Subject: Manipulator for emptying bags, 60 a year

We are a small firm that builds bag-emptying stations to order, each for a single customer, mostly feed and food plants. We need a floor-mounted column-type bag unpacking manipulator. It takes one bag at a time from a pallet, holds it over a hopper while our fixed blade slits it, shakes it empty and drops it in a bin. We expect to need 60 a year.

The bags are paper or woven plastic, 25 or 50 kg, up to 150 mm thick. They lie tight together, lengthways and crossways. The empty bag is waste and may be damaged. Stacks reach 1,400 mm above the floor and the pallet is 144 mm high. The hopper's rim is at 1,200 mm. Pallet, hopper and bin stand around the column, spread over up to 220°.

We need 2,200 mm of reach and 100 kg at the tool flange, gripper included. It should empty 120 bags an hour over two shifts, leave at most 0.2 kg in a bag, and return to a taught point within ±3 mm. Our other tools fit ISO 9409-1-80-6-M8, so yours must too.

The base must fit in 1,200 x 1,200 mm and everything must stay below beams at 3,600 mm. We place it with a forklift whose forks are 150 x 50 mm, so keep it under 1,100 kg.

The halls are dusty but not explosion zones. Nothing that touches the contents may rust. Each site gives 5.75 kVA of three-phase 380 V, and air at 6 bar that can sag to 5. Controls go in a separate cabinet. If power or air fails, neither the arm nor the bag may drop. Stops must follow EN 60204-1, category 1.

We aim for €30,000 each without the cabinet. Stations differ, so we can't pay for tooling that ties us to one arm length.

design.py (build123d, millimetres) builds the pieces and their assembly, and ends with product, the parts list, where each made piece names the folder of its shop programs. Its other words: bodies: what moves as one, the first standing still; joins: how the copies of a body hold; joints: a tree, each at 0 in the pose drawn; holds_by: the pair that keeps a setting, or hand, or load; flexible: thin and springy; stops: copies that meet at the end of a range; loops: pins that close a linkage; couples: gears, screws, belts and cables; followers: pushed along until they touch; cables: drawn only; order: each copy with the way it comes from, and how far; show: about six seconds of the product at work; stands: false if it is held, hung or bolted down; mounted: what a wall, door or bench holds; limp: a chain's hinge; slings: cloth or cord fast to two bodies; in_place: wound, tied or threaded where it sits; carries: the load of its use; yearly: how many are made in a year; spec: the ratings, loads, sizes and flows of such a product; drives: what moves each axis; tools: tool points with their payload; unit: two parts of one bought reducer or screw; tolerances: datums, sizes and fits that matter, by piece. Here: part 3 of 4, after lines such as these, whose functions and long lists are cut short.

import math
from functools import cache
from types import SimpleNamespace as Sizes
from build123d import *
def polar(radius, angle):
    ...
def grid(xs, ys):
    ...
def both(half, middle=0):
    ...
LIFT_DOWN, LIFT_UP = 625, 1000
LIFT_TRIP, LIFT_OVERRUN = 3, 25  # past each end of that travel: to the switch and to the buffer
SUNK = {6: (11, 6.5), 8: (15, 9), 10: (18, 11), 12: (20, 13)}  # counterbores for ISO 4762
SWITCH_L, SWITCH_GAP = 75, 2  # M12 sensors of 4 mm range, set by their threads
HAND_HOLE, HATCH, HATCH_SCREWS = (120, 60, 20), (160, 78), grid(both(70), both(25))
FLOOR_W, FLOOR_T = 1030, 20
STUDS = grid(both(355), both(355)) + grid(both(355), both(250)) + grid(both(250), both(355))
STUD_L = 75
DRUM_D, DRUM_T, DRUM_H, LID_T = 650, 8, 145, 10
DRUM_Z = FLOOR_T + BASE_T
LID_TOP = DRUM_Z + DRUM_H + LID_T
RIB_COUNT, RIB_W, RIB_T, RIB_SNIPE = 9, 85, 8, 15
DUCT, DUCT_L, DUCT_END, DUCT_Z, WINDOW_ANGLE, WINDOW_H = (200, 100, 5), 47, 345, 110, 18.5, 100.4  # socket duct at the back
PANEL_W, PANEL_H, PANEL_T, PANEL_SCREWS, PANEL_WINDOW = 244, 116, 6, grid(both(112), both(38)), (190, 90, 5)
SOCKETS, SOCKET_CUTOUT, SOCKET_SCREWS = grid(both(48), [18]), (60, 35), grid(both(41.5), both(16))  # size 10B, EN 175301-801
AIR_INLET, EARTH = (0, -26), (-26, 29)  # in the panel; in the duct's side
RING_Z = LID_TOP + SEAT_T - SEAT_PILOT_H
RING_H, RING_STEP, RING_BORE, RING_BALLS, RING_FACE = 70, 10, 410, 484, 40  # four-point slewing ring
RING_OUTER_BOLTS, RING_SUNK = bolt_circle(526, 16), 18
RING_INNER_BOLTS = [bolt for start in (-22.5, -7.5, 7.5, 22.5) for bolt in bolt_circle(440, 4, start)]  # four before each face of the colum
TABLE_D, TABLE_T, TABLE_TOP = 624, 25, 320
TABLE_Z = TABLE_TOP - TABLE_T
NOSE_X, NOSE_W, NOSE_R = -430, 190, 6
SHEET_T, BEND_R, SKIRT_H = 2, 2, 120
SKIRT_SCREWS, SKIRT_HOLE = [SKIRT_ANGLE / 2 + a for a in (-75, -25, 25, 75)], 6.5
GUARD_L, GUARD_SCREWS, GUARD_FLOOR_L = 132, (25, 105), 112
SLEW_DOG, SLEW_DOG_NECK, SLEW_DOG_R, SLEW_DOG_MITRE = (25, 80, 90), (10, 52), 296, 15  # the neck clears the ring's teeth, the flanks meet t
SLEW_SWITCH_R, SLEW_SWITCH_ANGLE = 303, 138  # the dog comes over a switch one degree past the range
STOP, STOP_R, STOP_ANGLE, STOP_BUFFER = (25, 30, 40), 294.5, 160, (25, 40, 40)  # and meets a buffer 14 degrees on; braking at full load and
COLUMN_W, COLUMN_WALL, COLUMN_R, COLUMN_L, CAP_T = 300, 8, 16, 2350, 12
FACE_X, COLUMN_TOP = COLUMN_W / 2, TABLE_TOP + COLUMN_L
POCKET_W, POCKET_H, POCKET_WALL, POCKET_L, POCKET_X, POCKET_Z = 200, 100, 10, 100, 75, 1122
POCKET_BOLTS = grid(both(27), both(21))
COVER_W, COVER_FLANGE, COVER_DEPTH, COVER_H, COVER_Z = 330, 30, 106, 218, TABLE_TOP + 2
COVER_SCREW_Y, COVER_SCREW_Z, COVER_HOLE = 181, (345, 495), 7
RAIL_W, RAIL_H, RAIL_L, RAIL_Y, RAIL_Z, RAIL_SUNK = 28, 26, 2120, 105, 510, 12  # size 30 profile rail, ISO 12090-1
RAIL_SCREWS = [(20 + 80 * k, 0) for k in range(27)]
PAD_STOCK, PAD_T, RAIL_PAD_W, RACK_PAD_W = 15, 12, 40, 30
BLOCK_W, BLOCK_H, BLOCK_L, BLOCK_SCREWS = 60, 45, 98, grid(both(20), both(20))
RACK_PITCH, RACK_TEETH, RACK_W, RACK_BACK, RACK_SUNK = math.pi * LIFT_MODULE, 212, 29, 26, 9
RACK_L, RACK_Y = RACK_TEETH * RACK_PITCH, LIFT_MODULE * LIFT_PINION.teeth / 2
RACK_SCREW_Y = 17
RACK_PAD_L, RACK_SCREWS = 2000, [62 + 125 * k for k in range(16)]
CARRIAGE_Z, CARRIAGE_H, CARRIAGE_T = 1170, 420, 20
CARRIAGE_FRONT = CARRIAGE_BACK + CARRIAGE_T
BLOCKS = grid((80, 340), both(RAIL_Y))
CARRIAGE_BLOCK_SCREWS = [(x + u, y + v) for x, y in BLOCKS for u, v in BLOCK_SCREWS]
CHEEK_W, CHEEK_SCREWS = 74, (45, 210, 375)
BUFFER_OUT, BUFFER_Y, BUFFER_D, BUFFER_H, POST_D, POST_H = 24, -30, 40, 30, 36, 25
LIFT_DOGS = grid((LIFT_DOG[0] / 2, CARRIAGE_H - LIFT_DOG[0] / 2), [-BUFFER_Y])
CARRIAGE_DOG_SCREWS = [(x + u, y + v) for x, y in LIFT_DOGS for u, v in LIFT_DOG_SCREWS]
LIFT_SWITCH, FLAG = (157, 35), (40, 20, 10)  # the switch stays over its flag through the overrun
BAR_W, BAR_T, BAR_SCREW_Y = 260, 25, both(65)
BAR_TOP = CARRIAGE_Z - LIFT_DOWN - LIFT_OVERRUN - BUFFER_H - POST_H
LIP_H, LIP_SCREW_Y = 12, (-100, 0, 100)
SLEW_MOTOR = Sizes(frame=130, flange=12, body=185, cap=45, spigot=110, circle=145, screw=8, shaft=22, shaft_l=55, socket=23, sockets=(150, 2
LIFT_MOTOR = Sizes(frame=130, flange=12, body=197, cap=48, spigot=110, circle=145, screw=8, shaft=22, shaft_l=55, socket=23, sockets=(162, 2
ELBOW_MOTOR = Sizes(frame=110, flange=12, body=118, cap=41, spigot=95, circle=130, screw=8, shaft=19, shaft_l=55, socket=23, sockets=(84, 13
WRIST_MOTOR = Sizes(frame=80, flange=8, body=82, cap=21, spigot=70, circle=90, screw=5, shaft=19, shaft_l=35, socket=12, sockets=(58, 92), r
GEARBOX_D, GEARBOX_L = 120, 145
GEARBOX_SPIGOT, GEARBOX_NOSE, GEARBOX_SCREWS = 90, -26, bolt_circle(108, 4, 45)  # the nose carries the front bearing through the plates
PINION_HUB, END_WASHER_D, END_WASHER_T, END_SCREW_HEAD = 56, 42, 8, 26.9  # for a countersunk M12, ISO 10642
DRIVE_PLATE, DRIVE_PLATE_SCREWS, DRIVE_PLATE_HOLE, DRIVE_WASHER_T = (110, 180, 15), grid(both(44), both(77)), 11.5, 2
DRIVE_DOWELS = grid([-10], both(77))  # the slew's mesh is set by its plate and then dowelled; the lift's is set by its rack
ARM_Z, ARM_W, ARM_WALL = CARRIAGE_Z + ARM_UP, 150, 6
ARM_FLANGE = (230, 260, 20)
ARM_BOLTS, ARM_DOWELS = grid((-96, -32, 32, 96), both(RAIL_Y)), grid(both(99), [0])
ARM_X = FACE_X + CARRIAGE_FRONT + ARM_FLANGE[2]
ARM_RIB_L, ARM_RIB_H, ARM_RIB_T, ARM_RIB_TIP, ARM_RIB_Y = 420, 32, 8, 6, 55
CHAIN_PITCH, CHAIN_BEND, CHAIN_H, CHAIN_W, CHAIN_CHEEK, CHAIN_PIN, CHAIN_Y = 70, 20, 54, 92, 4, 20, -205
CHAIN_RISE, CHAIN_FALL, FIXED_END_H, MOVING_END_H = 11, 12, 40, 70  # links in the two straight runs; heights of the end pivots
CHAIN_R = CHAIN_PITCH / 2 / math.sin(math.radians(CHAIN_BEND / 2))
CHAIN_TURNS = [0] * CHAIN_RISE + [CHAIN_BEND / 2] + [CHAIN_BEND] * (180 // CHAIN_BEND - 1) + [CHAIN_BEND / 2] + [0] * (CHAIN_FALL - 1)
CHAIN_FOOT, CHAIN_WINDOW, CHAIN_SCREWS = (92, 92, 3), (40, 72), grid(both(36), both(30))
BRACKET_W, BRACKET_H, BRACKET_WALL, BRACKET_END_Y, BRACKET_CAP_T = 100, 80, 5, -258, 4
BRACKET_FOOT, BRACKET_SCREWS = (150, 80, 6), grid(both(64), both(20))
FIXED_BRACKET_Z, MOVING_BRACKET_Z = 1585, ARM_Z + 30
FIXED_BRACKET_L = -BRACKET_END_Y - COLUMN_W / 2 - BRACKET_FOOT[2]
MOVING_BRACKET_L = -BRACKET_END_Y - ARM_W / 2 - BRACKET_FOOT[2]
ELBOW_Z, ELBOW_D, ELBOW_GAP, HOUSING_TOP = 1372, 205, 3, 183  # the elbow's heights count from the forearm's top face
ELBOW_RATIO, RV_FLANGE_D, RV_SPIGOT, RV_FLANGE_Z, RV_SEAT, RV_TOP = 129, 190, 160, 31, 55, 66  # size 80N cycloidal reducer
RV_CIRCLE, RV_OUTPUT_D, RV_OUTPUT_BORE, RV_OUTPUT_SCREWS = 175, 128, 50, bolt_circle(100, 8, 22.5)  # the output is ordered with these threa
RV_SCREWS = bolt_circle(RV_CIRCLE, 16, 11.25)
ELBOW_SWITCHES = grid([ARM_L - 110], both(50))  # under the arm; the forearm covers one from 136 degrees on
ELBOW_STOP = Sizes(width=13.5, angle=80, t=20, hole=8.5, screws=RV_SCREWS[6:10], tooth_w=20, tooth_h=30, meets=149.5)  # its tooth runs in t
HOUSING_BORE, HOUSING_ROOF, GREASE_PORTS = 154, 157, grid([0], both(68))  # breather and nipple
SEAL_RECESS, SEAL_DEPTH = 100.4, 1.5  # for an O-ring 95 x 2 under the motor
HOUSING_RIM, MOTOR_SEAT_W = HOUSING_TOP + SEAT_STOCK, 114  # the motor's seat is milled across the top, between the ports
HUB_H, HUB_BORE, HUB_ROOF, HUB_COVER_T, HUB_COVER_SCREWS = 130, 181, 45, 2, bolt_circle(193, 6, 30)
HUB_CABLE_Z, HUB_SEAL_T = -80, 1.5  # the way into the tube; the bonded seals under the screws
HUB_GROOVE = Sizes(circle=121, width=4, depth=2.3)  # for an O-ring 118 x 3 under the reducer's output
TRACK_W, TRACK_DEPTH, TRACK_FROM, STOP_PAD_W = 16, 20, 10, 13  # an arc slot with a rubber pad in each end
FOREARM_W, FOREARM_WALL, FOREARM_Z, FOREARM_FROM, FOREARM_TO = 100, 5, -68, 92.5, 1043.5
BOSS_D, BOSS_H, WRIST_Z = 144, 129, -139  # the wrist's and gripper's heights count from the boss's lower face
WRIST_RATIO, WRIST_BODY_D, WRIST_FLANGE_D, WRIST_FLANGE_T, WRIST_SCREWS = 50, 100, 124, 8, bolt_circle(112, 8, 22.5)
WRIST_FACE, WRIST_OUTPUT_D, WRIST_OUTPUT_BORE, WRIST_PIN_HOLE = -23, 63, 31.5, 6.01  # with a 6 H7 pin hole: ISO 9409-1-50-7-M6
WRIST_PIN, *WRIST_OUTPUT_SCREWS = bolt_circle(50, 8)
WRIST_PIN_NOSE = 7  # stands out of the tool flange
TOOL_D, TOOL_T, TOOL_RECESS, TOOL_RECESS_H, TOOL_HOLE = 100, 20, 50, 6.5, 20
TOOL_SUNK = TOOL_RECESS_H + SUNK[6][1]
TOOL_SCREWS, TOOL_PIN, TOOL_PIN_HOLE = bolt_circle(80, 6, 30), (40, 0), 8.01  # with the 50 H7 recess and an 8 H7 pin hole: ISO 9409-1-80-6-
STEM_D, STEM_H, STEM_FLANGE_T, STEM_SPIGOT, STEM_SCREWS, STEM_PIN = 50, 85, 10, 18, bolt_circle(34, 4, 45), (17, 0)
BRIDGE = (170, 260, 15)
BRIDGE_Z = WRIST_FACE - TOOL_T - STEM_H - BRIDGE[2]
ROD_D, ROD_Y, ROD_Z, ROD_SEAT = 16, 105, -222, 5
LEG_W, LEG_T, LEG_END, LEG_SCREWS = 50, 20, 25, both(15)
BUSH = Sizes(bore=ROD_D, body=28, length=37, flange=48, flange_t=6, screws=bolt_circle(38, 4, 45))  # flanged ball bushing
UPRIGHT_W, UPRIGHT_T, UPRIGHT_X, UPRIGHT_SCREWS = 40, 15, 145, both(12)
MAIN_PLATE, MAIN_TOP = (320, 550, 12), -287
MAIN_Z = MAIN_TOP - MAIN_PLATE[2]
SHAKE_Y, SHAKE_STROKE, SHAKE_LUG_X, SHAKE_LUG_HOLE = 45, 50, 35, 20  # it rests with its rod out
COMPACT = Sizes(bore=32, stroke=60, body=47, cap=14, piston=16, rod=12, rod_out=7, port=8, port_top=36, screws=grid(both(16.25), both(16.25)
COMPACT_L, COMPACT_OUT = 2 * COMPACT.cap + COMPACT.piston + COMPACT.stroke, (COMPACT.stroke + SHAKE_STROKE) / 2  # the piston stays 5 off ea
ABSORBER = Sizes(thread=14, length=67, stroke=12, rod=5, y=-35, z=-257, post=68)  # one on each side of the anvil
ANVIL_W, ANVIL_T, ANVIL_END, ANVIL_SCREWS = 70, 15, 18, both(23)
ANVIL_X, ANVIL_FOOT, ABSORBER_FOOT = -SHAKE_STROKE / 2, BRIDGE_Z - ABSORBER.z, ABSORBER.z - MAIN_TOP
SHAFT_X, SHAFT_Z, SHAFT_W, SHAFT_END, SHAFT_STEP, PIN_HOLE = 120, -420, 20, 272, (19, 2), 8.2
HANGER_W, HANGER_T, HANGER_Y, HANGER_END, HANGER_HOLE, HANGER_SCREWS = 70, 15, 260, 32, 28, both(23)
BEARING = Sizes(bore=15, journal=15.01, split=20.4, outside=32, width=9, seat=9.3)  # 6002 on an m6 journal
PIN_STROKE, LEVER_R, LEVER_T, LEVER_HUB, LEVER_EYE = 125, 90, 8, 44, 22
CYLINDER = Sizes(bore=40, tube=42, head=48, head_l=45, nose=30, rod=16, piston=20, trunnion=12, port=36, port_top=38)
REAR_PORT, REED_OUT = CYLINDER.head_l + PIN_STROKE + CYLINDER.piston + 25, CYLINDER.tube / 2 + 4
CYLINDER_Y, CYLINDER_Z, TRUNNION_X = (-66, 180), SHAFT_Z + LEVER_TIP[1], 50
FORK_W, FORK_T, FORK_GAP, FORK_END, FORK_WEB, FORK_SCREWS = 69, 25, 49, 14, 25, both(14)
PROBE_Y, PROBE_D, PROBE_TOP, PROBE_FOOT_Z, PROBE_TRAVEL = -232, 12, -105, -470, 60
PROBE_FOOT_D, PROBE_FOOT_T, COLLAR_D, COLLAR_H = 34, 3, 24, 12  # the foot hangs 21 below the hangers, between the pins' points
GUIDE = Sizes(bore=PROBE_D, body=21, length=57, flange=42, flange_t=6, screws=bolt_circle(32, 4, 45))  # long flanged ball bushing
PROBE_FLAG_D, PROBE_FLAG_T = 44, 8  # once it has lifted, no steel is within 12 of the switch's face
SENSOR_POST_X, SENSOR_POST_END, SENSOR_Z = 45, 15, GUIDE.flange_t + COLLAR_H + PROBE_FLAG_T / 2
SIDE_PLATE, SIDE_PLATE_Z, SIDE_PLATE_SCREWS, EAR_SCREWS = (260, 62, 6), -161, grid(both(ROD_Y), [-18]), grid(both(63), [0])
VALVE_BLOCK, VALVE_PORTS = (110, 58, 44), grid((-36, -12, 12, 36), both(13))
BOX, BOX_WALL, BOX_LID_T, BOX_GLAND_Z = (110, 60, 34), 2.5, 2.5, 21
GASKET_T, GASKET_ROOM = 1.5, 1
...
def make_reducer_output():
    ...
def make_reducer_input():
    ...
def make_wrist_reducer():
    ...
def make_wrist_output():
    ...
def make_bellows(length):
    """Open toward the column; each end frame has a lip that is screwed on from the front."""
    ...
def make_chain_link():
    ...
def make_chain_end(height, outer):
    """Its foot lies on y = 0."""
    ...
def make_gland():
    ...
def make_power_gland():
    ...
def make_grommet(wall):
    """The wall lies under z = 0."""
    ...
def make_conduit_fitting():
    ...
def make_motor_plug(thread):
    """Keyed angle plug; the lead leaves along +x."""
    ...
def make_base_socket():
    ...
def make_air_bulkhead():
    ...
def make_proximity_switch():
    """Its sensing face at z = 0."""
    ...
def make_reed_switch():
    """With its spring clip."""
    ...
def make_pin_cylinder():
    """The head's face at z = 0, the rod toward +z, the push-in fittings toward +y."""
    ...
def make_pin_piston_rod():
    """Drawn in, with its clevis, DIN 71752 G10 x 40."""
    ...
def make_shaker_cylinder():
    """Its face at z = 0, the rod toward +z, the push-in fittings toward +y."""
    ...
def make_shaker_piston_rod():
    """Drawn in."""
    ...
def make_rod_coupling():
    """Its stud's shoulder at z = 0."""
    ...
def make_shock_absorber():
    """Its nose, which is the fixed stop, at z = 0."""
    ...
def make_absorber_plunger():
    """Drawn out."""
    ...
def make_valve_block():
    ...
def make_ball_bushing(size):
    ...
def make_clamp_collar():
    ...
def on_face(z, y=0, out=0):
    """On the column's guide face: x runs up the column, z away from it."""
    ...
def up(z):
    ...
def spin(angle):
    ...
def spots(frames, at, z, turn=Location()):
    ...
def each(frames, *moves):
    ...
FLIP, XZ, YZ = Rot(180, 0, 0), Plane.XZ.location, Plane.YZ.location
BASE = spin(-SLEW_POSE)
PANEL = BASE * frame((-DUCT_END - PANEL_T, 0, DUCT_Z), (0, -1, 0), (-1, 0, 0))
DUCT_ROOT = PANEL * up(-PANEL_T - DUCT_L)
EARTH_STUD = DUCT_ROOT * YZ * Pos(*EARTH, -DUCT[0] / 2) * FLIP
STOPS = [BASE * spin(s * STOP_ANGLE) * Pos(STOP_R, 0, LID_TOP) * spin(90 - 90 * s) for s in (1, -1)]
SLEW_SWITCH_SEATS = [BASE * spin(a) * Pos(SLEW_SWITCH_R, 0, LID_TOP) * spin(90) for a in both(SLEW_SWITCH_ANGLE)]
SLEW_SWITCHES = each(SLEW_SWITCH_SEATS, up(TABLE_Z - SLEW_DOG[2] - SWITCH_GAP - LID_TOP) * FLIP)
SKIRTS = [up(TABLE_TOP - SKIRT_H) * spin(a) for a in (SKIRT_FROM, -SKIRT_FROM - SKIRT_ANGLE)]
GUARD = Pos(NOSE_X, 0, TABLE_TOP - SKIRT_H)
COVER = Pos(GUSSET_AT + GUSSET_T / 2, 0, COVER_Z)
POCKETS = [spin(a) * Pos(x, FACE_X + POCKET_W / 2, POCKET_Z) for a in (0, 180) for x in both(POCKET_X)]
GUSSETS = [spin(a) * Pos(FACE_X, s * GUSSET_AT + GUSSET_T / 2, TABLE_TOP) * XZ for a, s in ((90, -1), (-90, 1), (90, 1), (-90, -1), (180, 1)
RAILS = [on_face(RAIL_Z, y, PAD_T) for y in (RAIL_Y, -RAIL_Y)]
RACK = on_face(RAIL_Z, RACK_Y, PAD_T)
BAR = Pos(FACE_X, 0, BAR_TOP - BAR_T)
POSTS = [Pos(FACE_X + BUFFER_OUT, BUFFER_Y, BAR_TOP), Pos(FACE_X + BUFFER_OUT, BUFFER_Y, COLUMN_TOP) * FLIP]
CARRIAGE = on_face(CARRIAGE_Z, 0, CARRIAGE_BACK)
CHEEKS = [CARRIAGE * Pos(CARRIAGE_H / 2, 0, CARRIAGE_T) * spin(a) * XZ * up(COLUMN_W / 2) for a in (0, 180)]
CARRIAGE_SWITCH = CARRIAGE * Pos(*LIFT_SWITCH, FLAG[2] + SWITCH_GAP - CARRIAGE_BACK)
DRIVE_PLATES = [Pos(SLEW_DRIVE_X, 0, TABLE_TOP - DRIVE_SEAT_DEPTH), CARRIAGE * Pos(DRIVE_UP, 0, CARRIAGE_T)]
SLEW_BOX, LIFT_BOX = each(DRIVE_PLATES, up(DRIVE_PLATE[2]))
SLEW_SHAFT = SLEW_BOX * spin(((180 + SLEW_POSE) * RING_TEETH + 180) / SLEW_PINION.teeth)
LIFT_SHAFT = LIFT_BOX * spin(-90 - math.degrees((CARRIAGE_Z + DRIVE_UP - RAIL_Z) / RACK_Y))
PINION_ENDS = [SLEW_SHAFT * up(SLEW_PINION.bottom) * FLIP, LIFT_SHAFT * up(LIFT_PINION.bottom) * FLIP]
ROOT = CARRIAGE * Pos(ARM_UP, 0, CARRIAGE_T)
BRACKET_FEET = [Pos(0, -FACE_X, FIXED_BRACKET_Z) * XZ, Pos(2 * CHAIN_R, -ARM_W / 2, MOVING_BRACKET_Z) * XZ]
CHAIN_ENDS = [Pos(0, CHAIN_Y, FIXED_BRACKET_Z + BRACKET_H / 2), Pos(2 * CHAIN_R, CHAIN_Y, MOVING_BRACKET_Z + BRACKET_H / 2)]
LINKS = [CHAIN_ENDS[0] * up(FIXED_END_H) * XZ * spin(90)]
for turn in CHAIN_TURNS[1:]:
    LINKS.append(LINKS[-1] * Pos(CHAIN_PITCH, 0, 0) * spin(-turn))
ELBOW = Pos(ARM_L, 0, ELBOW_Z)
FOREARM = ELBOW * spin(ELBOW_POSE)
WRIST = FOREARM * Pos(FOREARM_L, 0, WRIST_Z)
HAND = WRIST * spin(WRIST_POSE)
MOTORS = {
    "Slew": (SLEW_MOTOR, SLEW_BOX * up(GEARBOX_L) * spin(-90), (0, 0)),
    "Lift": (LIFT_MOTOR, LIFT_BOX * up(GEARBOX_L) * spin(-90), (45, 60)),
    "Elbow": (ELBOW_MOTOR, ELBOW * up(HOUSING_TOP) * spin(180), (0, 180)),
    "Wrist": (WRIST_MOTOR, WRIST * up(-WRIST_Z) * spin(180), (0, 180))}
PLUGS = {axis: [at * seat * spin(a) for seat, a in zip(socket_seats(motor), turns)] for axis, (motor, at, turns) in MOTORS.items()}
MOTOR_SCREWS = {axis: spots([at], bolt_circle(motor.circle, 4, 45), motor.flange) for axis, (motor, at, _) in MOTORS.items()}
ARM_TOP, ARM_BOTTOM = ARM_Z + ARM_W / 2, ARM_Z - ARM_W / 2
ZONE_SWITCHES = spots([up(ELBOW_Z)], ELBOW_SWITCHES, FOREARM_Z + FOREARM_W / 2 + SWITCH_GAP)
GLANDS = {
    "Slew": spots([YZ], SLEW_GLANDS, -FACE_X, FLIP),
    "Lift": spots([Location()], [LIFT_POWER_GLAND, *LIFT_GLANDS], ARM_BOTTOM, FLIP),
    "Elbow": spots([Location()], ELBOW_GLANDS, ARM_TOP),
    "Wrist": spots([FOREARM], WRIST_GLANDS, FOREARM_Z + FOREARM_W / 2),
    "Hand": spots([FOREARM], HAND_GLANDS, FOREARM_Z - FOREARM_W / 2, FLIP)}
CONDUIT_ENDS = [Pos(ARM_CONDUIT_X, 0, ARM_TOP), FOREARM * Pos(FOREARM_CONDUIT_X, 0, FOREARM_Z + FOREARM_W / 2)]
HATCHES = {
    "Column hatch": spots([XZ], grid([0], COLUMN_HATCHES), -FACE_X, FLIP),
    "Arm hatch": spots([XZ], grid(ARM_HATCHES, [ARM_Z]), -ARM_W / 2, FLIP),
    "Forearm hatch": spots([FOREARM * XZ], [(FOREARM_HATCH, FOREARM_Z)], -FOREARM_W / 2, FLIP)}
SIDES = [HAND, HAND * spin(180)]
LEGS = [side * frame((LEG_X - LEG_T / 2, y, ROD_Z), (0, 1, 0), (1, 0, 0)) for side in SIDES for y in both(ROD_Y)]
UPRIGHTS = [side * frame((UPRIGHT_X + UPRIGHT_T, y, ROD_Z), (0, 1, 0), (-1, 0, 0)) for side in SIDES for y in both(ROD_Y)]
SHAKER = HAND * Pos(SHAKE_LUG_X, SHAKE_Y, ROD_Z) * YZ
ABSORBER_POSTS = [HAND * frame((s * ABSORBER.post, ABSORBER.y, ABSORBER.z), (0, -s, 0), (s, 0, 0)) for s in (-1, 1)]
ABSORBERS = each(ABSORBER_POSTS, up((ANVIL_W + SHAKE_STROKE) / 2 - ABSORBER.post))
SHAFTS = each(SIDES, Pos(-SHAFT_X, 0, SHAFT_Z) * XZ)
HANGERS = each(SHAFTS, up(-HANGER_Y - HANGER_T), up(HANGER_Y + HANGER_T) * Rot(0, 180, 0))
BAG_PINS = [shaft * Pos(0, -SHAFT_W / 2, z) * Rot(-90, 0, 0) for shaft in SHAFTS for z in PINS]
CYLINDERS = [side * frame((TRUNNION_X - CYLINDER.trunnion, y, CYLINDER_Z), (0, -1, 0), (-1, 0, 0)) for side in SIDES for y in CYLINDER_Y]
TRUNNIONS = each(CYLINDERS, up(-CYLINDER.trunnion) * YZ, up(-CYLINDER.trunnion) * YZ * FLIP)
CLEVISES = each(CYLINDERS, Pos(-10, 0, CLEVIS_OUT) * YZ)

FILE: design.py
REEDS = each(CYLINDERS[::3], up(-CYLINDER.head_l - PIN_STROKE - 5), up(-CYLINDER.head_l - 15))  # open and shut, for each shaft
PROBE = HAND * Pos(0, PROBE_Y, 0)
SENSOR_POST = PROBE * Pos(SENSOR_POST_X, 0, MAIN_TOP + SENSOR_Z) * YZ
PROBE_SWITCH = PROBE * Pos(PROBE_FLAG_D / 2 + SWITCH_GAP, 0, MAIN_TOP + SENSOR_Z) * YZ
SIDE_PLATES = each(SIDES, Pos(BRIDGE[0] / 2, 0, SIDE_PLATE_Z) * YZ)
VALVES, JUNCTION = each(SIDE_PLATES, up(SIDE_PLATE[2]))
BOX_GLANDS = [JUNCTION * spin(a) * Pos(BOX[0] / 2, 0, BOX_GLAND_Z) * YZ for a in (180, 0)]
TOOL_FACE = WRIST_FACE - TOOL_T

AT = {
    # base
    "Floor plate": [BASE],
    "Base stud": spots([BASE], STUDS, STUD_L + 2),
    "Base washer": spots([BASE], STUDS, DRUM_Z),
    "Base nut": spots([BASE], STUDS, DRUM_Z + 3),
    "Base plate": [BASE * up(FLOOR_T)],
    "Base drum": [BASE * up(DRUM_Z)],
    "Base rib": [BASE * spin(k * 360 / RIB_COUNT) * Pos(DRUM_D / 2 - DRUM_T, RIB_T / 2, DRUM_Z) * XZ for k in range(RIB_COUNT)],
    "Base lid": [BASE * up(LID_TOP - LID_T)],
    "Seat ring": [BASE * up(LID_TOP)],
    "Socket duct": [DUCT_ROOT],
    "Socket frame": [PANEL * up(-PANEL_T)],
    "Socket panel": [PANEL],
    "Panel screw": spots([PANEL], PANEL_SCREWS, PANEL_T),
    "Base socket": spots([PANEL], SOCKETS, PANEL_T),
    "Socket screw": spots(spots([PANEL], SOCKETS, PANEL_T), SOCKET_SCREWS, 4),
    "Air bulkhead": spots([PANEL], [AIR_INLET], PANEL_T),
    "Earth screw": [EARTH_STUD],
    "Earth nut": [EARTH_STUD * up(-DUCT[2]) * FLIP],
    "Slew stop": STOPS,
    "Slew buffer": STOPS,
    "Buffer screw": each(STOPS, XZ * Pos(0, STOP[2] / 2, -STOP[1]) * FLIP),
    "Proximity switch": [*SLEW_SWITCHES, CARRIAGE_SWITCH, PROBE_SWITCH, *ZONE_SWITCHES],
    "Switch nut": [*SLEW_SWITCH_SEATS, CARRIAGE * Pos(*LIFT_SWITCH, CARRIAGE_T), SENSOR_POST * up(UPRIGHT_T), *spots([Location()], ELBOW_SWITCHES, ARM_BOTTOM, FLIP)],
    "Slewing ring gear": [BASE * up(RING_Z)],
    "Ring screw": spots([BASE], RING_OUTER_BOLTS, RING_Z + RING_H - RING_SUNK),
    # column
    "Slewing inner ring": [up(RING_Z)],
    "Turntable": [up(TABLE_Z)],
    "Turntable screw": spots([Location()], RING_INNER_BOLTS, TABLE_TOP - SUNK[12][1]),
    "Slew dog": [Pos(SLEW_DOG_R, 0, TABLE_Z - SLEW_DOG[2])],
    "Column": [up(TABLE_TOP)],
    "Column cap": [up(COLUMN_TOP)],
    "Front gusset": GUSSETS[:2],
    "Gusset": GUSSETS[2:],
    "Datum pad": [RAILS[0] * up(-PAD_T)],
    "Rail pad": [RAILS[1] * up(-PAD_T)],
    "Rack pad": [on_face(RAIL_Z, RACK_Y + RACK_SCREW_Y)],
    "Limit flag": [on_face(CARRIAGE_Z + LIFT_SWITCH[0] + s * (end + LIFT_TRIP + FLAG[0] / 2), -LIFT_SWITCH[1]) for s, end in ((-1, LIFT_DOWN), (1, LIFT_UP))],
    "Fork pocket": POCKETS,
    "Pocket bolt": spots(each(POCKETS, XZ), POCKET_BOLTS, POCKET_W / 2 - POCKET_WALL, FLIP),
    "Skirt": SKIRTS,
    "Pinion guard": [GUARD],
    "Guard floor": [GUARD * Pos(GUARD_FLOOR_L / 2, 0, 0)],
    "Skirt screw": [skirt * radial(a).location * Pos(0, SKIRT_H - TABLE_T / 2, TABLE_D / 2 + SHEET_T) for skirt in SKIRTS for a in SKIRT_SCREWS]
    + [GUARD * Pos(x, 0, SKIRT_H - TABLE_T / 2) * Rot(a, 0, 0) * up(NOSE_W / 2 + SHEET_T) for x in GUARD_SCREWS for a in both(90)],
    "Foot cover": [COVER],
    "Cover screw": spots([COVER * YZ], grid(both(COVER_SCREW_Y), [z - COVER_Z for z in COVER_SCREW_Z]), SHEET_T),
    **HATCHES,
    "Hatch screw": spots(sum(HATCHES.values(), []), HATCH_SCREWS, SHEET_T),
    # drives
    "Drive plate": DRIVE_PLATES,
    "Drive plate washer": spots(DRIVE_PLATES, DRIVE_PLATE_SCREWS, DRIVE_PLATE[2]),
    "Drive plate screw": spots(DRIVE_PLATES, DRIVE_PLATE_SCREWS, DRIVE_PLATE[2] + DRIVE_WASHER_T),
    "Drive dowel": spots(DRIVE_PLATES, DRIVE_DOWELS, -15),
    "Gearbox screw": spots(DRIVE_PLATES, GEARBOX_SCREWS, SUNK[8][1], FLIP),
    "Slew gearbox": [SLEW_BOX],
    "Slew sun gear": [SLEW_BOX * spin(-90)],
    "Slew output shaft": [SLEW_SHAFT],
    "Slew pinion": [SLEW_SHAFT],
    "Lift gearbox": [LIFT_BOX],
    "Lift sun gear": [LIFT_BOX * spin(-90)],
    "Lift output shaft": [LIFT_SHAFT],
    "Lift pinion": [LIFT_SHAFT],
    "End washer": PINION_ENDS,
    "End screw": each(PINION_ENDS, up(END_WASHER_T)),
    **{f"{axis} {part}": [at] for axis, (_, at, _) in MOTORS.items() for part in ("motor", "rotor")},
    "Motor screw": MOTOR_SCREWS["Slew"] + MOTOR_SCREWS["Lift"] + MOTOR_SCREWS["Elbow"],
    "Motor plug": PLUGS["Slew"] + PLUGS["Lift"] + PLUGS["Elbow"],
    "Power gland": [GLANDS["Slew"][0], GLANDS["Lift"][0]],
    "Cable gland": GLANDS["Slew"][1:] + GLANDS["Lift"][1:] + GLANDS["Elbow"] + GLANDS["Wrist"] + GLANDS["Hand"],
    # lift
    "Rail": RAILS,
    "Rail screw": spots(RAILS, RAIL_SCREWS, RAIL_H - RAIL_SUNK),
    "Rack": [RACK],
    "Rack screw": spots([RACK], grid(RACK_SCREWS, [-RACK_SCREW_Y]), RACK_W - RACK_SUNK),
    "Buffer bar": [BAR],
    "Bar screw": spots([BAR * YZ], grid(BAR_SCREW_Y, [BAR_T / 2]), CARRIAGE_FRONT - SUNK[8][1]),
    "Buffer post": POSTS,
    "Lower post screw": [POSTS[0] * up(-BAR_T) * FLIP],
    "Upper post screw": [POSTS[1] * up(-CAP_T) * FLIP],
    "Lift buffer": each(POSTS, up(POST_H)),
    "Rail block": spots([CARRIAGE], BLOCKS, -BLOCK_H),
    "Carriage plate": [CARRIAGE],
    "Block screw": spots([CARRIAGE], CARRIAGE_BLOCK_SCREWS, CARRIAGE_T - SUNK[8][1]),
    "Carriage cheek": CHEEKS,
    "Cheek screw": spots(CHEEKS, [(x - CARRIAGE_H / 2, -CARRIAGE_T / 2) for x in CHEEK_SCREWS], SHEET_T),
    "Lift dog": spots([CARRIAGE], LIFT_DOGS, 0),
    "Dog screw": spots([CARRIAGE], CARRIAGE_DOG_SCREWS, CARRIAGE_T - SUNK[8][1]),
    "Lower bellows": [Pos(FACE_X, 0, BAR_TOP)],
    "Upper bellows": [Pos(FACE_X, 0, CARRIAGE_Z + CARRIAGE_H)],
    "Lip screw": spots([YZ], grid(LIP_SCREW_Y, (BAR_TOP - LIP_H / 2, CARRIAGE_Z + LIP_H / 2, CARRIAGE_Z + CARRIAGE_H - LIP_H / 2, COLUMN_TOP + LIP_H / 2)), FACE_X + CARRIAGE_FRONT + SHEET_T),
    # first arm and chain
    "Arm flange": [ROOT],
    "Arm dowel": spots([ROOT], ARM_DOWELS, -15),
    "Arm screw": spots([ROOT], ARM_BOLTS, ARM_FLANGE[2]),
    "Arm tube": [Pos(ARM_X, 0, ARM_Z)],
    "Arm rib": [Pos(ARM_X, y - ARM_RIB_T / 2, ARM_BOTTOM) * Rot(-90, 0, 0) for y in both(ARM_RIB_Y)],
    "Elbow housing": [ELBOW],
    "Column grommet": BRACKET_FEET[:1],
    "Arm grommet": BRACKET_FEET[1:],
    "Bracket foot": BRACKET_FEET,

    "Fixed bracket": [Pos(0, BRACKET_END_Y + FIXED_BRACKET_L, FIXED_BRACKET_Z) * spin(-90)],
    "Moving bracket": [Pos(2 * CHAIN_R, BRACKET_END_Y + MOVING_BRACKET_L, MOVING_BRACKET_Z) * spin(-90)],
    "Bracket cap": [foot * up(BRACKET_FOOT[2] + length) for foot, length in zip(BRACKET_FEET, (FIXED_BRACKET_L, MOVING_BRACKET_L))],
    "Bracket screw": spots(BRACKET_FEET, BRACKET_SCREWS, BRACKET_FOOT[2]),
    "Chain fixed end": [CHAIN_ENDS[0] * XZ],
    "Chain link": LINKS,
    "Chain moving end": [CHAIN_ENDS[1] * XZ],
    "Chain screw": spots(CHAIN_ENDS, CHAIN_SCREWS, CHAIN_FOOT[2]),
    "Conduit fitting": CONDUIT_ENDS,
    # elbow, forearm and wrist
    "Elbow reducer": [ELBOW],
    "Elbow input gear": [ELBOW * spin(180)],
    "Elbow output flange": [FOREARM],
    "Elbow O-ring": [ELBOW * up(RV_SEAT + 6)],
    "Motor O-ring": [ELBOW * up(HOUSING_TOP - SEAL_DEPTH / 2)],
    "Reducer screw": spots([ELBOW], [xy for xy in RV_SCREWS if xy not in ELBOW_STOP.screws], RV_FLANGE_Z, FLIP),
    "Elbow stop": [ELBOW * up(RV_FLANGE_Z - ELBOW_STOP.t)],
    "Stop screw": spots([ELBOW], ELBOW_STOP.screws, RV_FLANGE_Z - ELBOW_STOP.t, FLIP),
    "Breather": spots([ELBOW], GREASE_PORTS[:1], HOUSING_RIM),
    "Grease nipple": spots([ELBOW], GREASE_PORTS[1:], HOUSING_RIM),
    "Forearm hub": [FOREARM],
    "Stop pad": [FOREARM * up(-TRACK_DEPTH), FOREARM * FLIP],
    "Hub O-ring": [FOREARM * up(-HUB_GROOVE.depth / 2)],
    "Hub seal": spots([FOREARM], RV_OUTPUT_SCREWS, -HUB_ROOF, FLIP),
    "Hub screw": spots([FOREARM], RV_OUTPUT_SCREWS, -HUB_ROOF - HUB_SEAL_T, FLIP),
    "Hub cover": [FOREARM * up(-HUB_H) * FLIP],
    "Hub cover screw": spots([FOREARM], HUB_COVER_SCREWS, -HUB_H - HUB_COVER_T, FLIP),
    "Forearm tube": [FOREARM * up(FOREARM_Z)],
    "Wrist boss": [WRIST],
    "Wrist reducer": [WRIST],
    "Wrist sun gear": [WRIST * spin(180)],
    "Wrist output flange": [HAND],
    "Wrist screw": spots([WRIST], WRIST_SCREWS, -WRIST_FLANGE_T, FLIP) + MOTOR_SCREWS["Wrist"],
    "Wrist plug": PLUGS["Wrist"],
    "Tool flange": [HAND * up(WRIST_FACE)],
    "Flange dowel": spots([HAND], [WRIST_PIN], WRIST_FACE + WRIST_PIN_NOSE, FLIP),
    "Flange screw": spots([HAND], WRIST_OUTPUT_SCREWS, TOOL_FACE + TOOL_SUNK, FLIP),
    # gripper
    "Gripper stem": [HAND * up(TOOL_FACE)],
    "Stem dowel": [HAND * Pos(*TOOL_PIN, TOOL_FACE - STEM_FLANGE_T), HAND * Pos(*STEM_PIN, BRIDGE_Z + 5)],
    "Stem screw": spots([HAND], TOOL_SCREWS, TOOL_FACE - STEM_FLANGE_T, FLIP),
    "Bridge plate": [HAND * up(BRIDGE_Z)],
    "Bridge screw": spots([HAND], STEM_SCREWS, BRIDGE_Z, FLIP),
    "Bridge post": LEGS,
    "Post dowel": spots([HAND], BRIDGE_DOWELS, BRIDGE_Z + 8, FLIP),
    "Post screw": spots([HAND], LEG_HOLES, BRIDGE_Z + BRIDGE[2]),
    "Rod bush": each(LEGS, up(LEG_T)),
    "Bush screw": spots(LEGS, BUSH.screws, LEG_T + BUSH.flange_t),
    "Shaker lug": [SHAKER],
    "Shaker cylinder": [SHAKER],
    "Cylinder screw": spots([SHAKER], COMPACT.screws, LEG_T),
    "Shaker piston rod": [SHAKER * up(COMPACT_OUT)],
    "Rod coupling": [SHAKER * up(COMPACT_OUT + COMPACT.rod_out)],
    "Shaker anvil": [HAND * Pos(ANVIL_X, ABSORBER.y + ANVIL_T / 2, ABSORBER.z) * XZ],
    "Absorber post": ABSORBER_POSTS,
    "Shock absorber": ABSORBERS,
    "Absorber plunger": [ABSORBERS[0] * up(ABSORBER.stroke), ABSORBERS[1]],
    "Absorber nut": each(ABSORBER_POSTS, up(LEG_T)),
    "Shaker upright": [SHAKER * up(UPRIGHT_X - SHAKE_LUG_X) * spin(180)],
    "Guide rod": [HAND * Pos(0, y, ROD_Z) * YZ for y in both(ROD_Y)],
    "Rod upright": UPRIGHTS,
    "Rod screw": [*each(UPRIGHTS, FLIP), SHAKER * up(UPRIGHT_X + UPRIGHT_T - SHAKE_LUG_X)],
    "Main plate": [HAND * up(MAIN_Z)],
    "Plate dowel": spots([HAND], UPRIGHT_FEET, MAIN_TOP - 8) + spots([HAND], HANGER_FEET, MAIN_Z + 8, FLIP),
    "Upright screw": spots([HAND], UPRIGHT_HOLES, MAIN_Z, FLIP),
    "Hanger screw": spots([HAND], HANGER_HOLES + FORK_HOLES, MAIN_TOP),
    "Hanger": HANGERS,
    "Bearing outer ring": each(HANGERS, up(HANGER_T) * FLIP),
    "Bearing inner ring": each(HANGERS, up(HANGER_T) * FLIP),
    "Pin shaft": SHAFTS,
    "Pin lever": [shaft * up(-y - LEVER_T / 2) for shaft in SHAFTS for y in CYLINDER_Y],
    "Bag pin": BAG_PINS,
    "Pin nut": each(BAG_PINS, up(SHAFT_W)),
    "Cylinder fork": each(CYLINDERS, up(-CYLINDER.trunnion - FORK_T / 2)),
    "Trunnion bush": each(TRUNNIONS, up(FORK_GAP / 2)),
    "Trunnion screw": each(TRUNNIONS, up(CYLINDER.head / 2)),
    "Pin cylinder": CYLINDERS,
    "Pin piston rod": CYLINDERS,
    "Clevis pin": CLEVISES,
    "Clevis clip": each(CLEVISES, up(20.3)),
    "Reed switch": REEDS,
    "Probe guide": [PROBE * up(MAIN_TOP)],
    "Guide screw": spots([PROBE], GUIDE.screws, MAIN_TOP + GUIDE.flange_t),
    "Probe rod": [PROBE * up(PROBE_FOOT_Z)],
    "Probe foot": [PROBE * up(PROBE_FOOT_Z) * FLIP],
    "Probe screw": [PROBE * up(PROBE_FOOT_Z - PROBE_FOOT_T) * FLIP],
    "Probe collar": each([PROBE * up(MAIN_TOP + GUIDE.flange_t)], up(0), up(-GUIDE.length - PROBE_TRAVEL - COLLAR_H), up(COLLAR_H + PROBE_FLAG_T)),
    "Probe flag": [PROBE * up(MAIN_TOP + GUIDE.flange_t + COLLAR_H)],
    "Sensor post": [SENSOR_POST * spin(180)],
    "Side plate": SIDE_PLATES,
    "Side plate screw": spots(SIDE_PLATES, SIDE_PLATE_SCREWS, SIDE_PLATE[2]),
    "Ear screw": spots([VALVES, JUNCTION], EAR_SCREWS, 4),
    "Valve block": [VALVES],
    "Junction box": [JUNCTION],
    "Gripper board": [JUNCTION * up(BOARD_Z)],
    "Board screw": spots([JUNCTION], BOARD_SCREWS, BOARD_Z + BOARD[2]),
    "Lid gasket": [JUNCTION * up(BOX[2] - GASKET_ROOM)],
    "Junction lid": [JUNCTION * up(BOX[2])],
    "Lid screw": spots([JUNCTION], BOX_SCREWS, BOX[2] + BOX_LID_T),
    "Box gland": BOX_GLANDS,
    "Gland nut": each(BOX_GLANDS, up(-BOX_WALL) * FLIP),
}


def placed(name, piece):
    return [place * piece for place in AT[name]]


# ================================================================ cable ways
def way(body, on, *points):
    """Corners of a cable's way on one body; a fourth number is the bend's radius."""
    return [(body, (on * Pos(*p[:3])).position, p[3] if len(p) > 3 else None) for p in points]


def rounded(corners, radius):
    """Body, point and heading where each bend begins and ends."""
    legs = [b[1] - a[1] for a, b in zip(corners, corners[1:])]
    want = [0, *((c[2] or radius) * math.tan(math.radians(a.get_angle(b)) / 2) for c, a, b in zip(corners[1:], legs, legs[1:])), 0]
    room = [min(1, leg.length / max(a + b, 1)) for leg, a, b in zip(legs, want, want[1:])]
    stations = [(corners[0][0], corners[0][1], legs[0].normalized())]
    for k, (body, at, _) in enumerate(corners[1:-1], 1):
        reach, before, after = want[k] * min(room[k - 1], room[k]), legs[k - 1].normalized(), legs[k].normalized()
        stations += [(body, at - before * reach, before), (body, at + after * reach, after)] if reach > 1 else [(body, at, (before + after).normalized())]
    return stations + [(corners[-1][0], corners[-1][1], legs[-1].normalized())]


def cable(d, finish, stations):
    kept = [s for s, after in zip(stations, stations[1:]) if (after[1] - s[1]).length > 1] + stations[-1:]
    return {"d": d, "finish": finish, "through": [[body, list(at), list(heading)] for body, at, heading in kept]}


def lead(d, finish, *ways):
    return cable(d, finish, rounded(sum(ways, []), 5 * d))


def arch(u=0, v=0):
    """The conduit over the elbow, or a cable that lies at u, v in it."""
    start, end = (at.position for at in CONDUIT_ENDS)
    span = Vector(end.X - start.X, end.Y - start.Y)
    plane, far, low = Plane(start, span, (0, 0, 1)), span.length, end.Z - start.Z
    corners = way("carriage", plane.location, (0, 0, 7), (0, 0, 245, 215)) + way("forearm", plane.location, (far + 130, 0, 245, 190), (far, 0, low + 55, 200), (far, 0, low + 7))
    return [(body, at + plane.y_dir * u + plane.y_dir.cross(heading) * v, heading) for body, at, heading in rounded(corners, 0)]


def through(body, gland, inside, outside):
    return way(body, gland, (0, 0, -inside), (0, 0, outside))


def to_plug(body, axis, k, run):
    thread = MOTORS[axis][0].socket
    return way(body, PLUGS[axis][k], (1.5 * thread + run, 0, 1.2 * thread), (1.5 * thread, 0, 1.2 * thread))


def riser(pin, a, b):
    """From the base's panel up through the slewing ring, at a, b in the bundle."""
    depth = -10 if pin == AIR_INLET else PANEL_T + 6
    return way("base", PANEL, (*pin, depth), (*pin, -90)) + way("base", WORLD, (a, b, DUCT_Z + pin[1], 60))


def trunk(pin, a, b):
    """On up the column, through the chain and into the first arm."""
    y, x = CHAIN_Y + 2 * b, 2 * CHAIN_R - a
    links = [corner for k, (link, turn) in enumerate(zip(LINKS, CHAIN_TURNS)) for corner in way(f"link {k + 1}", link * spin(turn / 2), (0, -a, -2 * b, 0.01))]
    return (riser(pin, a, b) + way("column", WORLD, (a, b, FIXED_BRACKET_Z + b, 90), (a, y, FIXED_BRACKET_Z + b, 40)) + links
            + way("carriage", WORLD, (x, y, MOVING_BRACKET_Z + b, 40), (x, a, MOVING_BRACKET_Z + b)))


def over_elbow(d, finish, start, u, v, *end):
    """From the first arm through the conduit into the forearm."""
    middle = arch(u, v)
    first, last = middle[0][1], middle[-1][1]
    before = start + way("carriage", WORLD, (first.X, first.Y, start[-1][1].Z, 3.5 * d), tuple(first))
    after = way("forearm", WORLD, tuple(last), (last.X, last.Y, ELBOW_Z + FOREARM_Z - 2 * v)) + sum(end, [])
    return cable(d, finish, rounded(before, 5 * d) + middle + rounded(after, 5 * d))


def socket_pin(k, x, y):
    return SOCKETS[k][0] + x, SOCKETS[k][1] + y


def from_board(k, run):
    (x, y), (u, v) = BOARD_PLUGS[k], polar(3, 72 * k - 54)
    return way("hand", JUNCTION, (x, y, BOARD_Z + BOARD[2]), (x, y, BOX_GLAND_Z + 3, 10), (BOX[0] / 2 - 13, u, BOX_GLAND_Z + v, 10), (BOX[0] / 2 + run, u, BOX_GLAND_Z + v))


def at_reed(k, side):
    """Toward the end of a reed switch that faces the middle of its cylinder."""
    s = -1 if k % 2 else 1
    return way("barrel 4" if k > 1 else "barrel 1", REEDS[k], (REED_OUT, 2 * side, 48 * s), (REED_OUT, 2 * side, 13 * s))


def air_tube(k, rear, *points):
    """From the valve block round to one end of a pin cylinder."""
    x, y = VALVE_PORTS[2 * (1, 3, 2, 0)[k] + rear]
    port, z = VALVE_BLOCK[2] + 12, -REAR_PORT if rear else -CYLINDER.port
    return lead(6, AIR, way("hand", VALVES, (x, y, port), (x, y, port + 100 + 30 * rear, 60)), way("shaker", HAND, *points),
                way(f"barrel {k + 1}", CYLINDERS[k], (0, TUBE_Z - CYLINDER_Z, z, 20), (0, CYLINDER.port_top, z)))


WORLD, POWER, SIGNAL, AIR = Location(), "black rubber", "#2b2b2e plastic", "#1f55d0 plastic"
TUBE_Z = MAIN_TOP + 20

# Supply, all from the controller's cabinet through the two sockets and the bulkhead on the base:
#   drive outputs, 3 x 380 V: slew 1.5 kW 5 A (15 peak), lift 2 kW 6.5 A (20), elbow 0.8 kW 3 A (9), wrist 0.4 kW 1.5 A (4.5),
#     each on its own screened cable with an earth core (1.5 mm2 for slew and lift, 0.75 for the elbow, 0.5 for the wrist);
#   24 V 1 A from the brake outputs of the slew, lift and elbow drives, on two more cores of each of these cables;
#   5 V 0.2 A and a serial pair from each drive to its encoder, one cable each;
#   24 V 0.5 A to two slew switches, the lift switch, two elbow switches and the gripper's board, which feeds three valve coils,
#     the probe's switch and two pairs of reed contacts: "open" and "shut" each need both shafts.
# Stop: the buttons and the gate open the cabinet's two-channel safety relay, for a category 1 stop (EN 60204-1). The drives brake at
#   peak torque, the lift's limited to 13 N m so that the pins hold a full bag; after 0.5 s the relay takes their torque away, drops the three brakes, cuts the valve coils' 24 V and opens the air
#   supply's dump valve, and only then does the gate unlock. On a power cut the brakes stop slew and elbow within 13 and 11 degrees,
#   and the wrist's drive shorts its motor. A check valve keeps the pins shut on a bag until it is bled by hand.
#   The slew and lift switches give the same stop; an elbow switch gives it above 25 degrees a second; a pressure switch under 5 bar.
# Earth: the power socket's earth contact is wired to a stud on the base. Column, first arm and forearm are each earthed
#   by the earth core of the motor that they carry, through its screws in their bare threads; the gripper has 24 V only.
CABLES = [
    # earth
    lead(4, "#8fb52a plastic", way("base", PANEL, (*socket_pin(0, -18, -8), PANEL_T + 6), (*socket_pin(0, -18, -8), -80), (-66, EARTH[0], -80)), way("base", EARTH_STUD, (0, 0, -34), (0, 0, -11))),
    # slew motor with brake, and encoder
    lead(12, POWER, riser(socket_pin(0, -18, 8), -30, -12), through("column", GLANDS["Slew"][0], 110, 60), to_plug("column", "Slew", 0, 35)),
    lead(6, SIGNAL, riser(socket_pin(1, -21, 8), -30, 6), through("column", GLANDS["Slew"][1], 120, 60), to_plug("column", "Slew", 1, 35)),
    # slew overtravel switches
    *[lead(5, SIGNAL, riser(socket_pin(1, 21, 8 * s), 0, 0)[:2], way("base", BASE, (-200, -69, 80 + 8 * s), (*polar(200, s * SLEW_SWITCH_ANGLE), 80)), way("base", switch, (0, 0, SWITCH_L + 45), (0, 0, SWITCH_L)))
      for s, switch in zip((-1, 1), SLEW_SWITCHES)],
    # lift motor with brake, encoder and switch
    lead(12, POWER, trunk(socket_pin(0, 0, 8), 0, -12), through("carriage", GLANDS["Lift"][0], 93, 60), to_plug("carriage", "Lift", 0, 50)),
    lead(6, SIGNAL, trunk(socket_pin(1, -7, 8), -12, -12), through("carriage", GLANDS["Lift"][1], 93, 85), to_plug("carriage", "Lift", 1, 40)),
    lead(5, SIGNAL, trunk(socket_pin(1, 7, 8), 12, -12), through("carriage", GLANDS["Lift"][2], 93, ARM_BOTTOM - CARRIAGE_Z - LIFT_SWITCH[0]), way("carriage", CARRIAGE_SWITCH, (0, 0, SWITCH_L))),
    # elbow motor with brake, encoder and switches
    *[lead(d, finish, trunk(pin, a, 0), through("carriage", GLANDS["Elbow"][k], 45, rise), to_plug("carriage", "Elbow", k, 50))
      for k, (d, finish, pin, a, rise) in enumerate(((10, POWER, socket_pin(0, 18, 8), 0, 100), (6, SIGNAL, socket_pin(1, -21, -8), 12, 140)))],
    *[lead(5, SIGNAL, trunk(socket_pin(1, 14 * s, 0), 17 * s, -6), way("carriage", switch, (0, 0, SWITCH_L + 45), (0, 0, SWITCH_L))) for s, switch in zip((-1, 1), ZONE_SWITCHES)],
    # wrist motor and encoder
    *[over_elbow(d, finish, trunk(pin, a, b), u, 5, through("forearm", GLANDS["Wrist"][k], 60, rise), to_plug("forearm", "Wrist", k, 35))
      for k, (d, finish, pin, a, b, u, rise) in enumerate(((7, POWER, socket_pin(0, 0, -8), -12, 0, -5, 68), (5, SIGNAL, socket_pin(1, -7, -8), -12, 12, 5, 95)))],
    # gripper's signal cable and air hang loose: with this gripper on, the controller keeps the wrist within a quarter turn either way
    over_elbow(6, SIGNAL, trunk(socket_pin(1, 7, -8), 12, 12), -5, -5, through("forearm", GLANDS["Hand"][0], 40, 50),
               way("hand", HAND, (-330, -100, -290, 80), (-200, 135, -290, 80)),
               way("hand", JUNCTION, (-135, 0, BOX_GLAND_Z), (12 - BOX[0] / 2, 0, BOX_GLAND_Z, 20), (*BOARD_INLET, BOARD_Z + BOARD[2] + 2))),
    over_elbow(8, AIR, trunk(AIR_INLET, 0, 12), 5, -5, through("forearm", GLANDS["Hand"][1], 55, 45),
               way("forearm", WRIST, (-345, -45, -95, 26)), way("hand", HAND, (-20, -75, -70, 80)),
               way("hand", VALVES, (-30, VALVE_BLOCK[1] / 2 + 52, 11), (-30, VALVE_BLOCK[1] / 2 + 12, 11))),
    # corrugated conduit
    cable(34, "black plastic", arch()),
    # valve coils, bag probe and reed switches
    *[lead(3, SIGNAL, from_board(k, 90 + 5 * k), way("hand", VALVES, (-145 - 5 * k, y, 36), (-VALVE_BLOCK[0] / 2 - 2, y, 36))) for k, y in enumerate(both(13))],
    lead(3, SIGNAL, from_board(2, 120), way("shaker", HAND, (120, -190, -215)), way("shaker", PROBE_SWITCH, (0, 0, SWITCH_L + 30), (0, 0, SWITCH_L))),
    *[lead(3, SIGNAL, from_board(3 + k, 105 - 20 * k), way("shaker", HAND, (-185, y, -230), (-185, y, -325)), at_reed(2 + k, -1)) for k, y in enumerate(both(4, -132))],
    *[lead(3, SIGNAL, at_reed(2 + k, 1)[::-1], way("shaker", HAND, (-x, y, -315), (x, y, -315)), at_reed(k, 0)) for k, (x, y) in enumerate(((150, -122), (135, -130)))],
    # air to the pin cylinders
    air_tube(0, 0, (245, -60, TUBE_Z, 50), (125, -62, TUBE_Z)),
    air_tube(0, 1, (285, -70, -225, 50)),
    air_tube(1, 0, (245, 180, TUBE_Z, 70)),
    air_tube(1, 1, (285, 150, -215, 70)),
    air_tube(2, 0, (240, 5, TUBE_Z, 50), (100, 5, TUBE_Z)),
    air_tube(2, 1, (280, 145, TUBE_Z, 70), (-205, 145, TUBE_Z)),
    air_tube(3, 0, (245, -180, TUBE_Z, 70)),
    air_tube(3, 1, (285, -200, TUBE_Z, 70), (-180, -200, TUBE_Z)),
    # air to the shaker
    *[lead(6, AIR, way("hand", VALVES, (VALVE_BLOCK[0] / 2 + 12, y, 12), (reach, y, 12, 22)), way("hand", HAND, (x, reach, -165, 22)), way("hand", SHAKER, (0, 57, -port, 20), (0, COMPACT.port_top, -port)))
      for y, reach, x, port in ((-20, 155, SHAKE_LUG_X - COMPACT.port, COMPACT.port), (20, 170, -25, COMPACT_L - COMPACT.port))],
]


if __name__ == "__main__":
    assembly = Compound(children=[
        *placed("Floor plate", make_floor_plate()),  # Floor plate
        *placed("Base plate", make_base_plate()),  # Base plate
        *placed("Base drum", make_base_drum()),  # Base drum
        *placed("Base rib", make_base_rib()),  # Base rib
        *placed("Base lid", make_base_lid()),  # Base lid
        *placed("Seat ring", make_seat_ring()),  # Seat ring
        *placed("Socket duct", make_socket_duct()),  # Socket duct
        *placed("Socket frame", make_socket_frame()),  # Socket frame
        *placed("Socket panel", make_socket_panel()),  # Socket panel
        *placed("Slew stop", make_slew_stop()),  # Slew stop
        *placed("Turntable", make_turntable()),  # Turntable
        *placed("Slew dog", make_slew_dog()),  # Slew dog
        *placed("Column", make_column()),  # Column
        *placed("Column cap", make_column_cap()),  # Column cap
        *placed("Front gusset", make_front_gusset()),  # Front gusset
        *placed("Gusset", make_gusset()),  # Gusset
        *placed("Datum pad", make_datum_pad()),  # Datum pad
        *placed("Rail pad", make_rail_pad()),  # Rail pad
        *placed("Rack pad", make_rack_pad()),  # Rack pad
        *placed("Limit flag", make_limit_flag()),  # Limit flag
        *placed("Fork pocket", make_fork_pocket()),  # Fork pocket
        *placed("Skirt", make_skirt()),  # Skirt
        *placed("Pinion guard", make_pinion_guard()),  # Pinion guard
        *placed("Guard floor", make_guard_floor()),  # Guard floor
        *placed("Foot cover", make_foot_cover()),  # Foot cover
        *placed("Column hatch", make_hatch()),  # Column hatch
        *placed("Arm hatch", make_hatch()),  # Arm hatch
        *placed("Forearm hatch", make_hatch()),  # Forearm hatch
        *placed("Drive plate", make_drive_plate()),  # Drive plate
        *placed("Slew pinion", make_slew_pinion()),  # Slew pinion
        *placed("Lift pinion", make_lift_pinion()),  # Lift pinion
        *placed("End washer", make_end_washer()),  # End washer
        *placed("Buffer bar", make_buffer_bar()),  # Buffer bar
        *placed("Buffer post", make_buffer_post()),  # Buffer post
        *placed("Carriage plate", make_carriage_plate()),  # Carriage plate
        *placed("Carriage cheek", make_carriage_cheek()),  # Carriage cheek
        *placed("Lift dog", make_lift_dog()),  # Lift dog
        *placed("Arm flange", make_arm_flange()),  # Arm flange
        *placed("Arm tube", make_arm_tube()),  # Arm tube
        *placed("Arm rib", make_arm_rib()),  # Arm rib
        *placed("Elbow housing", make_elbow_housing()),  # Elbow housing
        *placed("Bracket foot", make_bracket_foot()),  # Bracket foot
        *placed("Fixed bracket", make_fixed_bracket()),  # Fixed bracket
        *placed("Moving bracket", make_moving_bracket()),  # Moving bracket
        *placed("Bracket cap", make_bracket_cap()),  # Bracket cap
        *placed("Elbow stop", make_elbow_stop()),  # Elbow stop
        *placed("Forearm hub", make_forearm_hub()),  # Forearm hub
        *placed("Stop pad", make_stop_pad()),  # Stop pad
        *placed("Hub cover", make_hub_cover()),  # Hub cover
        *placed("Forearm tube", make_forearm_tube()),  # Forearm tube
        *placed("Wrist boss", make_wrist_boss()),  # Wrist boss
        *placed("Tool flange", make_tool_flange()),  # Tool flange
        *placed("Gripper stem", make_gripper_stem()),  # Gripper stem
        *placed("Bridge plate", make_bridge_plate()),  # Bridge plate
        *placed("Bridge post", make_bridge_post()),  # Bridge post
        *placed("Shaker lug", make_shaker_lug()),  # Shaker lug
        *placed("Shaker upright", make_shaker_upright()),  # Shaker upright
        *placed("Shaker anvil", make_shaker_anvil()),  # Shaker anvil
        *placed("Absorber post", make_absorber_post()),  # Absorber post
        *placed("Rod upright", make_rod_upright()),  # Rod upright
        *placed("Main plate", make_main_plate()),  # Main plate
        *placed("Hanger", make_hanger()),  # Hanger
        *placed("Cylinder fork", make_cylinder_fork()),  # Cylinder fork
        *placed("Sensor post", make_sensor_post()),  # Sensor post
        *placed("Side plate", make_side_plate()),  # Side plate
        *placed("Guide rod", make_guide_rod()),  # Guide rod
        *placed("Pin shaft", make_pin_shaft()),  # Pin shaft
        *placed("Pin lever", make_pin_lever()),  # Pin lever
        *placed("Bag pin", make_bag_pin()),  # Bag pin
        *placed("Probe rod", make_probe_rod()),  # Probe rod
        *placed("Probe foot", make_probe_foot()),  # Probe foot
        *placed("Probe flag", make_probe_flag()),  # Probe flag
        *placed("Junction box", make_junction_box()),  # Junction box
        *placed("Lid gasket", make_lid_gasket()),  # Lid gasket
        *placed("Junction lid", make_junction_lid()),  # Junction lid
        *placed("Gripper board", make_gripper_board()),  # Gripper board
        *placed("Slewing ring gear", make_ring_gear()),  # Slewing ring gear
        *placed("Slewing inner ring", make_inner_ring()),  # Slewing inner ring
        *placed("Slew motor", make_motor(SLEW_MOTOR)),  # Slew motor
        *placed("Slew rotor", make_rotor(SLEW_MOTOR)),  # Slew rotor
        *placed("Slew gearbox", make_gearbox(GEARBOX_L, SLEW_MOTOR)),  # Slew gearbox
        *placed("Slew sun gear", make_gearbox_input(GEARBOX_L, SLEW_MOTOR)),  # Slew sun gear
        *placed("Slew output shaft", make_gearbox_output(GEARBOX_L)),  # Slew output shaft
        *placed("Lift motor", make_motor(LIFT_MOTOR)),  # Lift motor
        *placed("Lift rotor", make_rotor(LIFT_MOTOR)),  # Lift rotor
        *placed("Lift gearbox", make_gearbox(GEARBOX_L, LIFT_MOTOR)),  # Lift gearbox
        *placed("Lift sun gear", make_gearbox_input(GEARBOX_L, LIFT_MOTOR)),  # Lift sun gear
        *placed("Lift output shaft", make_gearbox_output(GEARBOX_L)),  # Lift output shaft
        *placed("Elbow motor", make_motor(ELBOW_MOTOR)),  # Elbow motor
        *placed("Elbow rotor", make_rotor(ELBOW_MOTOR)),  # Elbow rotor
        *placed("Wrist motor", make_motor(WRIST_MOTOR)),  # Wrist motor
        *placed("Wrist rotor", make_rotor(WRIST_MOTOR)),  # Wrist rotor
        *placed("Elbow reducer", make_reducer_case()),  # Elbow reducer
        *placed("Elbow input gear", make_reducer_input()),  # Elbow input gear
        *placed("Elbow output flange", make_reducer_output()),  # Elbow output flange
        *placed("Wrist reducer", make_wrist_reducer()),  # Wrist reducer
        *placed("Wrist sun gear", make_gearbox_input(-WRIST_Z, WRIST_MOTOR)),  # Wrist sun gear
        *placed("Wrist output flange", make_wrist_output()),  # Wrist output flange
        *placed("Rail", make_rail()),  # Rail
        *placed("Rail block", make_rail_block()),  # Rail block
        *placed("Rack", make_rack()),  # Rack
        *placed("Lift buffer", make_buffer(BUFFER_D, BUFFER_H, 8)),  # Lift buffer
        *placed("Slew buffer", make_block_buffer()),  # Slew buffer
        *placed("Lower bellows", make_bellows(CARRIAGE_Z - BAR_TOP)),  # Lower bellows
        *placed("Upper bellows", make_bellows(COLUMN_TOP - CARRIAGE_Z - CARRIAGE_H)),  # Upper bellows
        *placed("Chain fixed end", make_chain_end(FIXED_END_H, outer=False)),  # Chain fixed end
        *placed("Chain link", make_chain_link()),  # Chain link
        *placed("Chain moving end", make_chain_end(MOVING_END_H, outer=True)),  # Chain moving end
        *placed("Elbow O-ring", make_o_ring(155, 3)),  # Elbow O-ring
        *placed("Motor O-ring", make_o_ring(95, 2)),  # Motor O-ring
        *placed("Hub O-ring", make_o_ring(118, 3)),  # Hub O-ring
        *placed("Hub seal", make_ring(12.7, 19, HUB_SEAL_T)),  # Hub seal
        *placed("Breather", make_breather()),  # Breather
        *placed("Column grommet", make_grommet(COLUMN_WALL)),  # Column grommet
        *placed("Arm grommet", make_grommet(ARM_WALL)),  # Arm grommet
        *placed("Grease nipple", make_grease_nipple()),  # Grease nipple

        *placed("Base socket", make_base_socket()),  # Base socket
        *placed("Air bulkhead", make_air_bulkhead()),  # Air bulkhead
        *placed("Motor plug", make_motor_plug(23)),  # Motor plug
        *placed("Wrist plug", make_motor_plug(12)),  # Wrist plug
        *placed("Cable gland", make_gland()),  # Cable gland
        *placed("Power gland", make_power_gland()),  # Power gland
        *placed("Box gland", make_gland()),  # Box gland
        *placed("Gland nut", make_nut(16, 3, 19)),  # Gland nut
        *placed("Conduit fitting", make_conduit_fitting()),  # Conduit fitting
        *placed("Proximity switch", make_proximity_switch()),  # Proximity switch
        *placed("Reed switch", make_reed_switch()),  # Reed switch
        *placed("Valve block", make_valve_block()),  # Valve block
        *placed("Pin cylinder", make_pin_cylinder()),  # Pin cylinder
        *placed("Pin piston rod", make_pin_piston_rod()),  # Pin piston rod
        *placed("Shaker cylinder", make_shaker_cylinder()),  # Shaker cylinder
        *placed("Shaker piston rod", make_shaker_piston_rod()),  # Shaker piston rod
        *placed("Rod coupling", make_rod_coupling()),  # Rod coupling
        *placed("Shock absorber", make_shock_absorber()),  # Shock absorber
        *placed("Absorber plunger", make_absorber_plunger()),  # Absorber plunger
        *placed("Probe guide", make_ball_bushing(GUIDE)),  # Probe guide
        *placed("Probe collar", make_clamp_collar()),  # Probe collar
        *placed("Rod bush", make_ball_bushing(BUSH)),  # Rod bush
        *placed("Trunnion bush", make_bush(8, 10, (FORK_W - FORK_GAP) / 2)),  # Trunnion bush
        *placed("Bearing outer ring", make_ring(BEARING.split + 0.1, BEARING.outside, BEARING.width)),  # Bearing outer ring
        *placed("Bearing inner ring", make_ring(BEARING.bore, BEARING.split, BEARING.width)),  # Bearing inner ring
        *placed("Trunnion screw", make_trunnion_screw()),  # Trunnion screw
        *placed("Clevis pin", make_clevis_pin()),  # Clevis pin
        *placed("Clevis clip", make_e_clip()),  # Clevis clip
        *placed("Base stud", make_round(16, -STUD_L, 0, 0.6)),  # Base stud
        *placed("Base washer", make_ring(17, 30, 3)),  # Base washer
        *placed("Drive plate washer", make_ring(10.5, 20, DRIVE_WASHER_T)),  # Drive plate washer
        *placed("Base nut", make_nut(16, 14.8)),  # Base nut
        *placed("Earth nut", make_nut(6, 5.2)),  # Earth nut
        *placed("Switch nut", make_nut(12, 4, 17)),  # Switch nut
        *placed("Absorber nut", make_nut(ABSORBER.thread, 6, 19)),  # Absorber nut
        *placed("Pin nut", make_lock_nut()),  # Pin nut
        *placed("Board screw", make_tapping_screw()),  # Board screw
        *placed("Lid screw", make_tapping_screw()),  # Lid screw
        *placed("Pocket bolt", make_hex_bolt(8, 20)),  # Pocket bolt
        *placed("Arm dowel", make_round(10, 0, 30, 1)),  # Arm dowel
        *placed("Drive dowel", make_round(10, 0, 30, 1)),  # Drive dowel
        *placed("Flange dowel", make_diamond_pin()),  # Flange dowel
        *placed("Stem dowel", make_round(8, 0, 20, 0.8)),  # Stem dowel
        *placed("Post dowel", make_round(6, 0, 16, 0.6)),  # Post dowel
        *placed("Plate dowel", make_round(6, 0, 16, 0.6)),  # Plate dowel
        *placed("Socket screw", make_cap_screw(4, 12)),  # Socket screw
        *placed("Earth screw", make_cap_screw(6, 16)),  # Earth screw
        *placed("Panel screw", make_cap_screw(6, 12)),  # Panel screw
        *placed("Buffer screw", make_cap_screw(8, 40)),  # Buffer screw
        *placed("Ring screw", make_cap_screw(12, 70)),  # Ring screw
        *placed("Turntable screw", make_cap_screw(12, 35)),  # Turntable screw
        *placed("Drive plate screw", make_cap_screw(10, 35)),  # Drive plate screw
        *placed("Gearbox screw", make_cap_screw(8, 20)),  # Gearbox screw
        *placed("End screw", make_end_screw()),  # End screw
        *placed("Motor screw", make_cap_screw(8, 25)),  # Motor screw
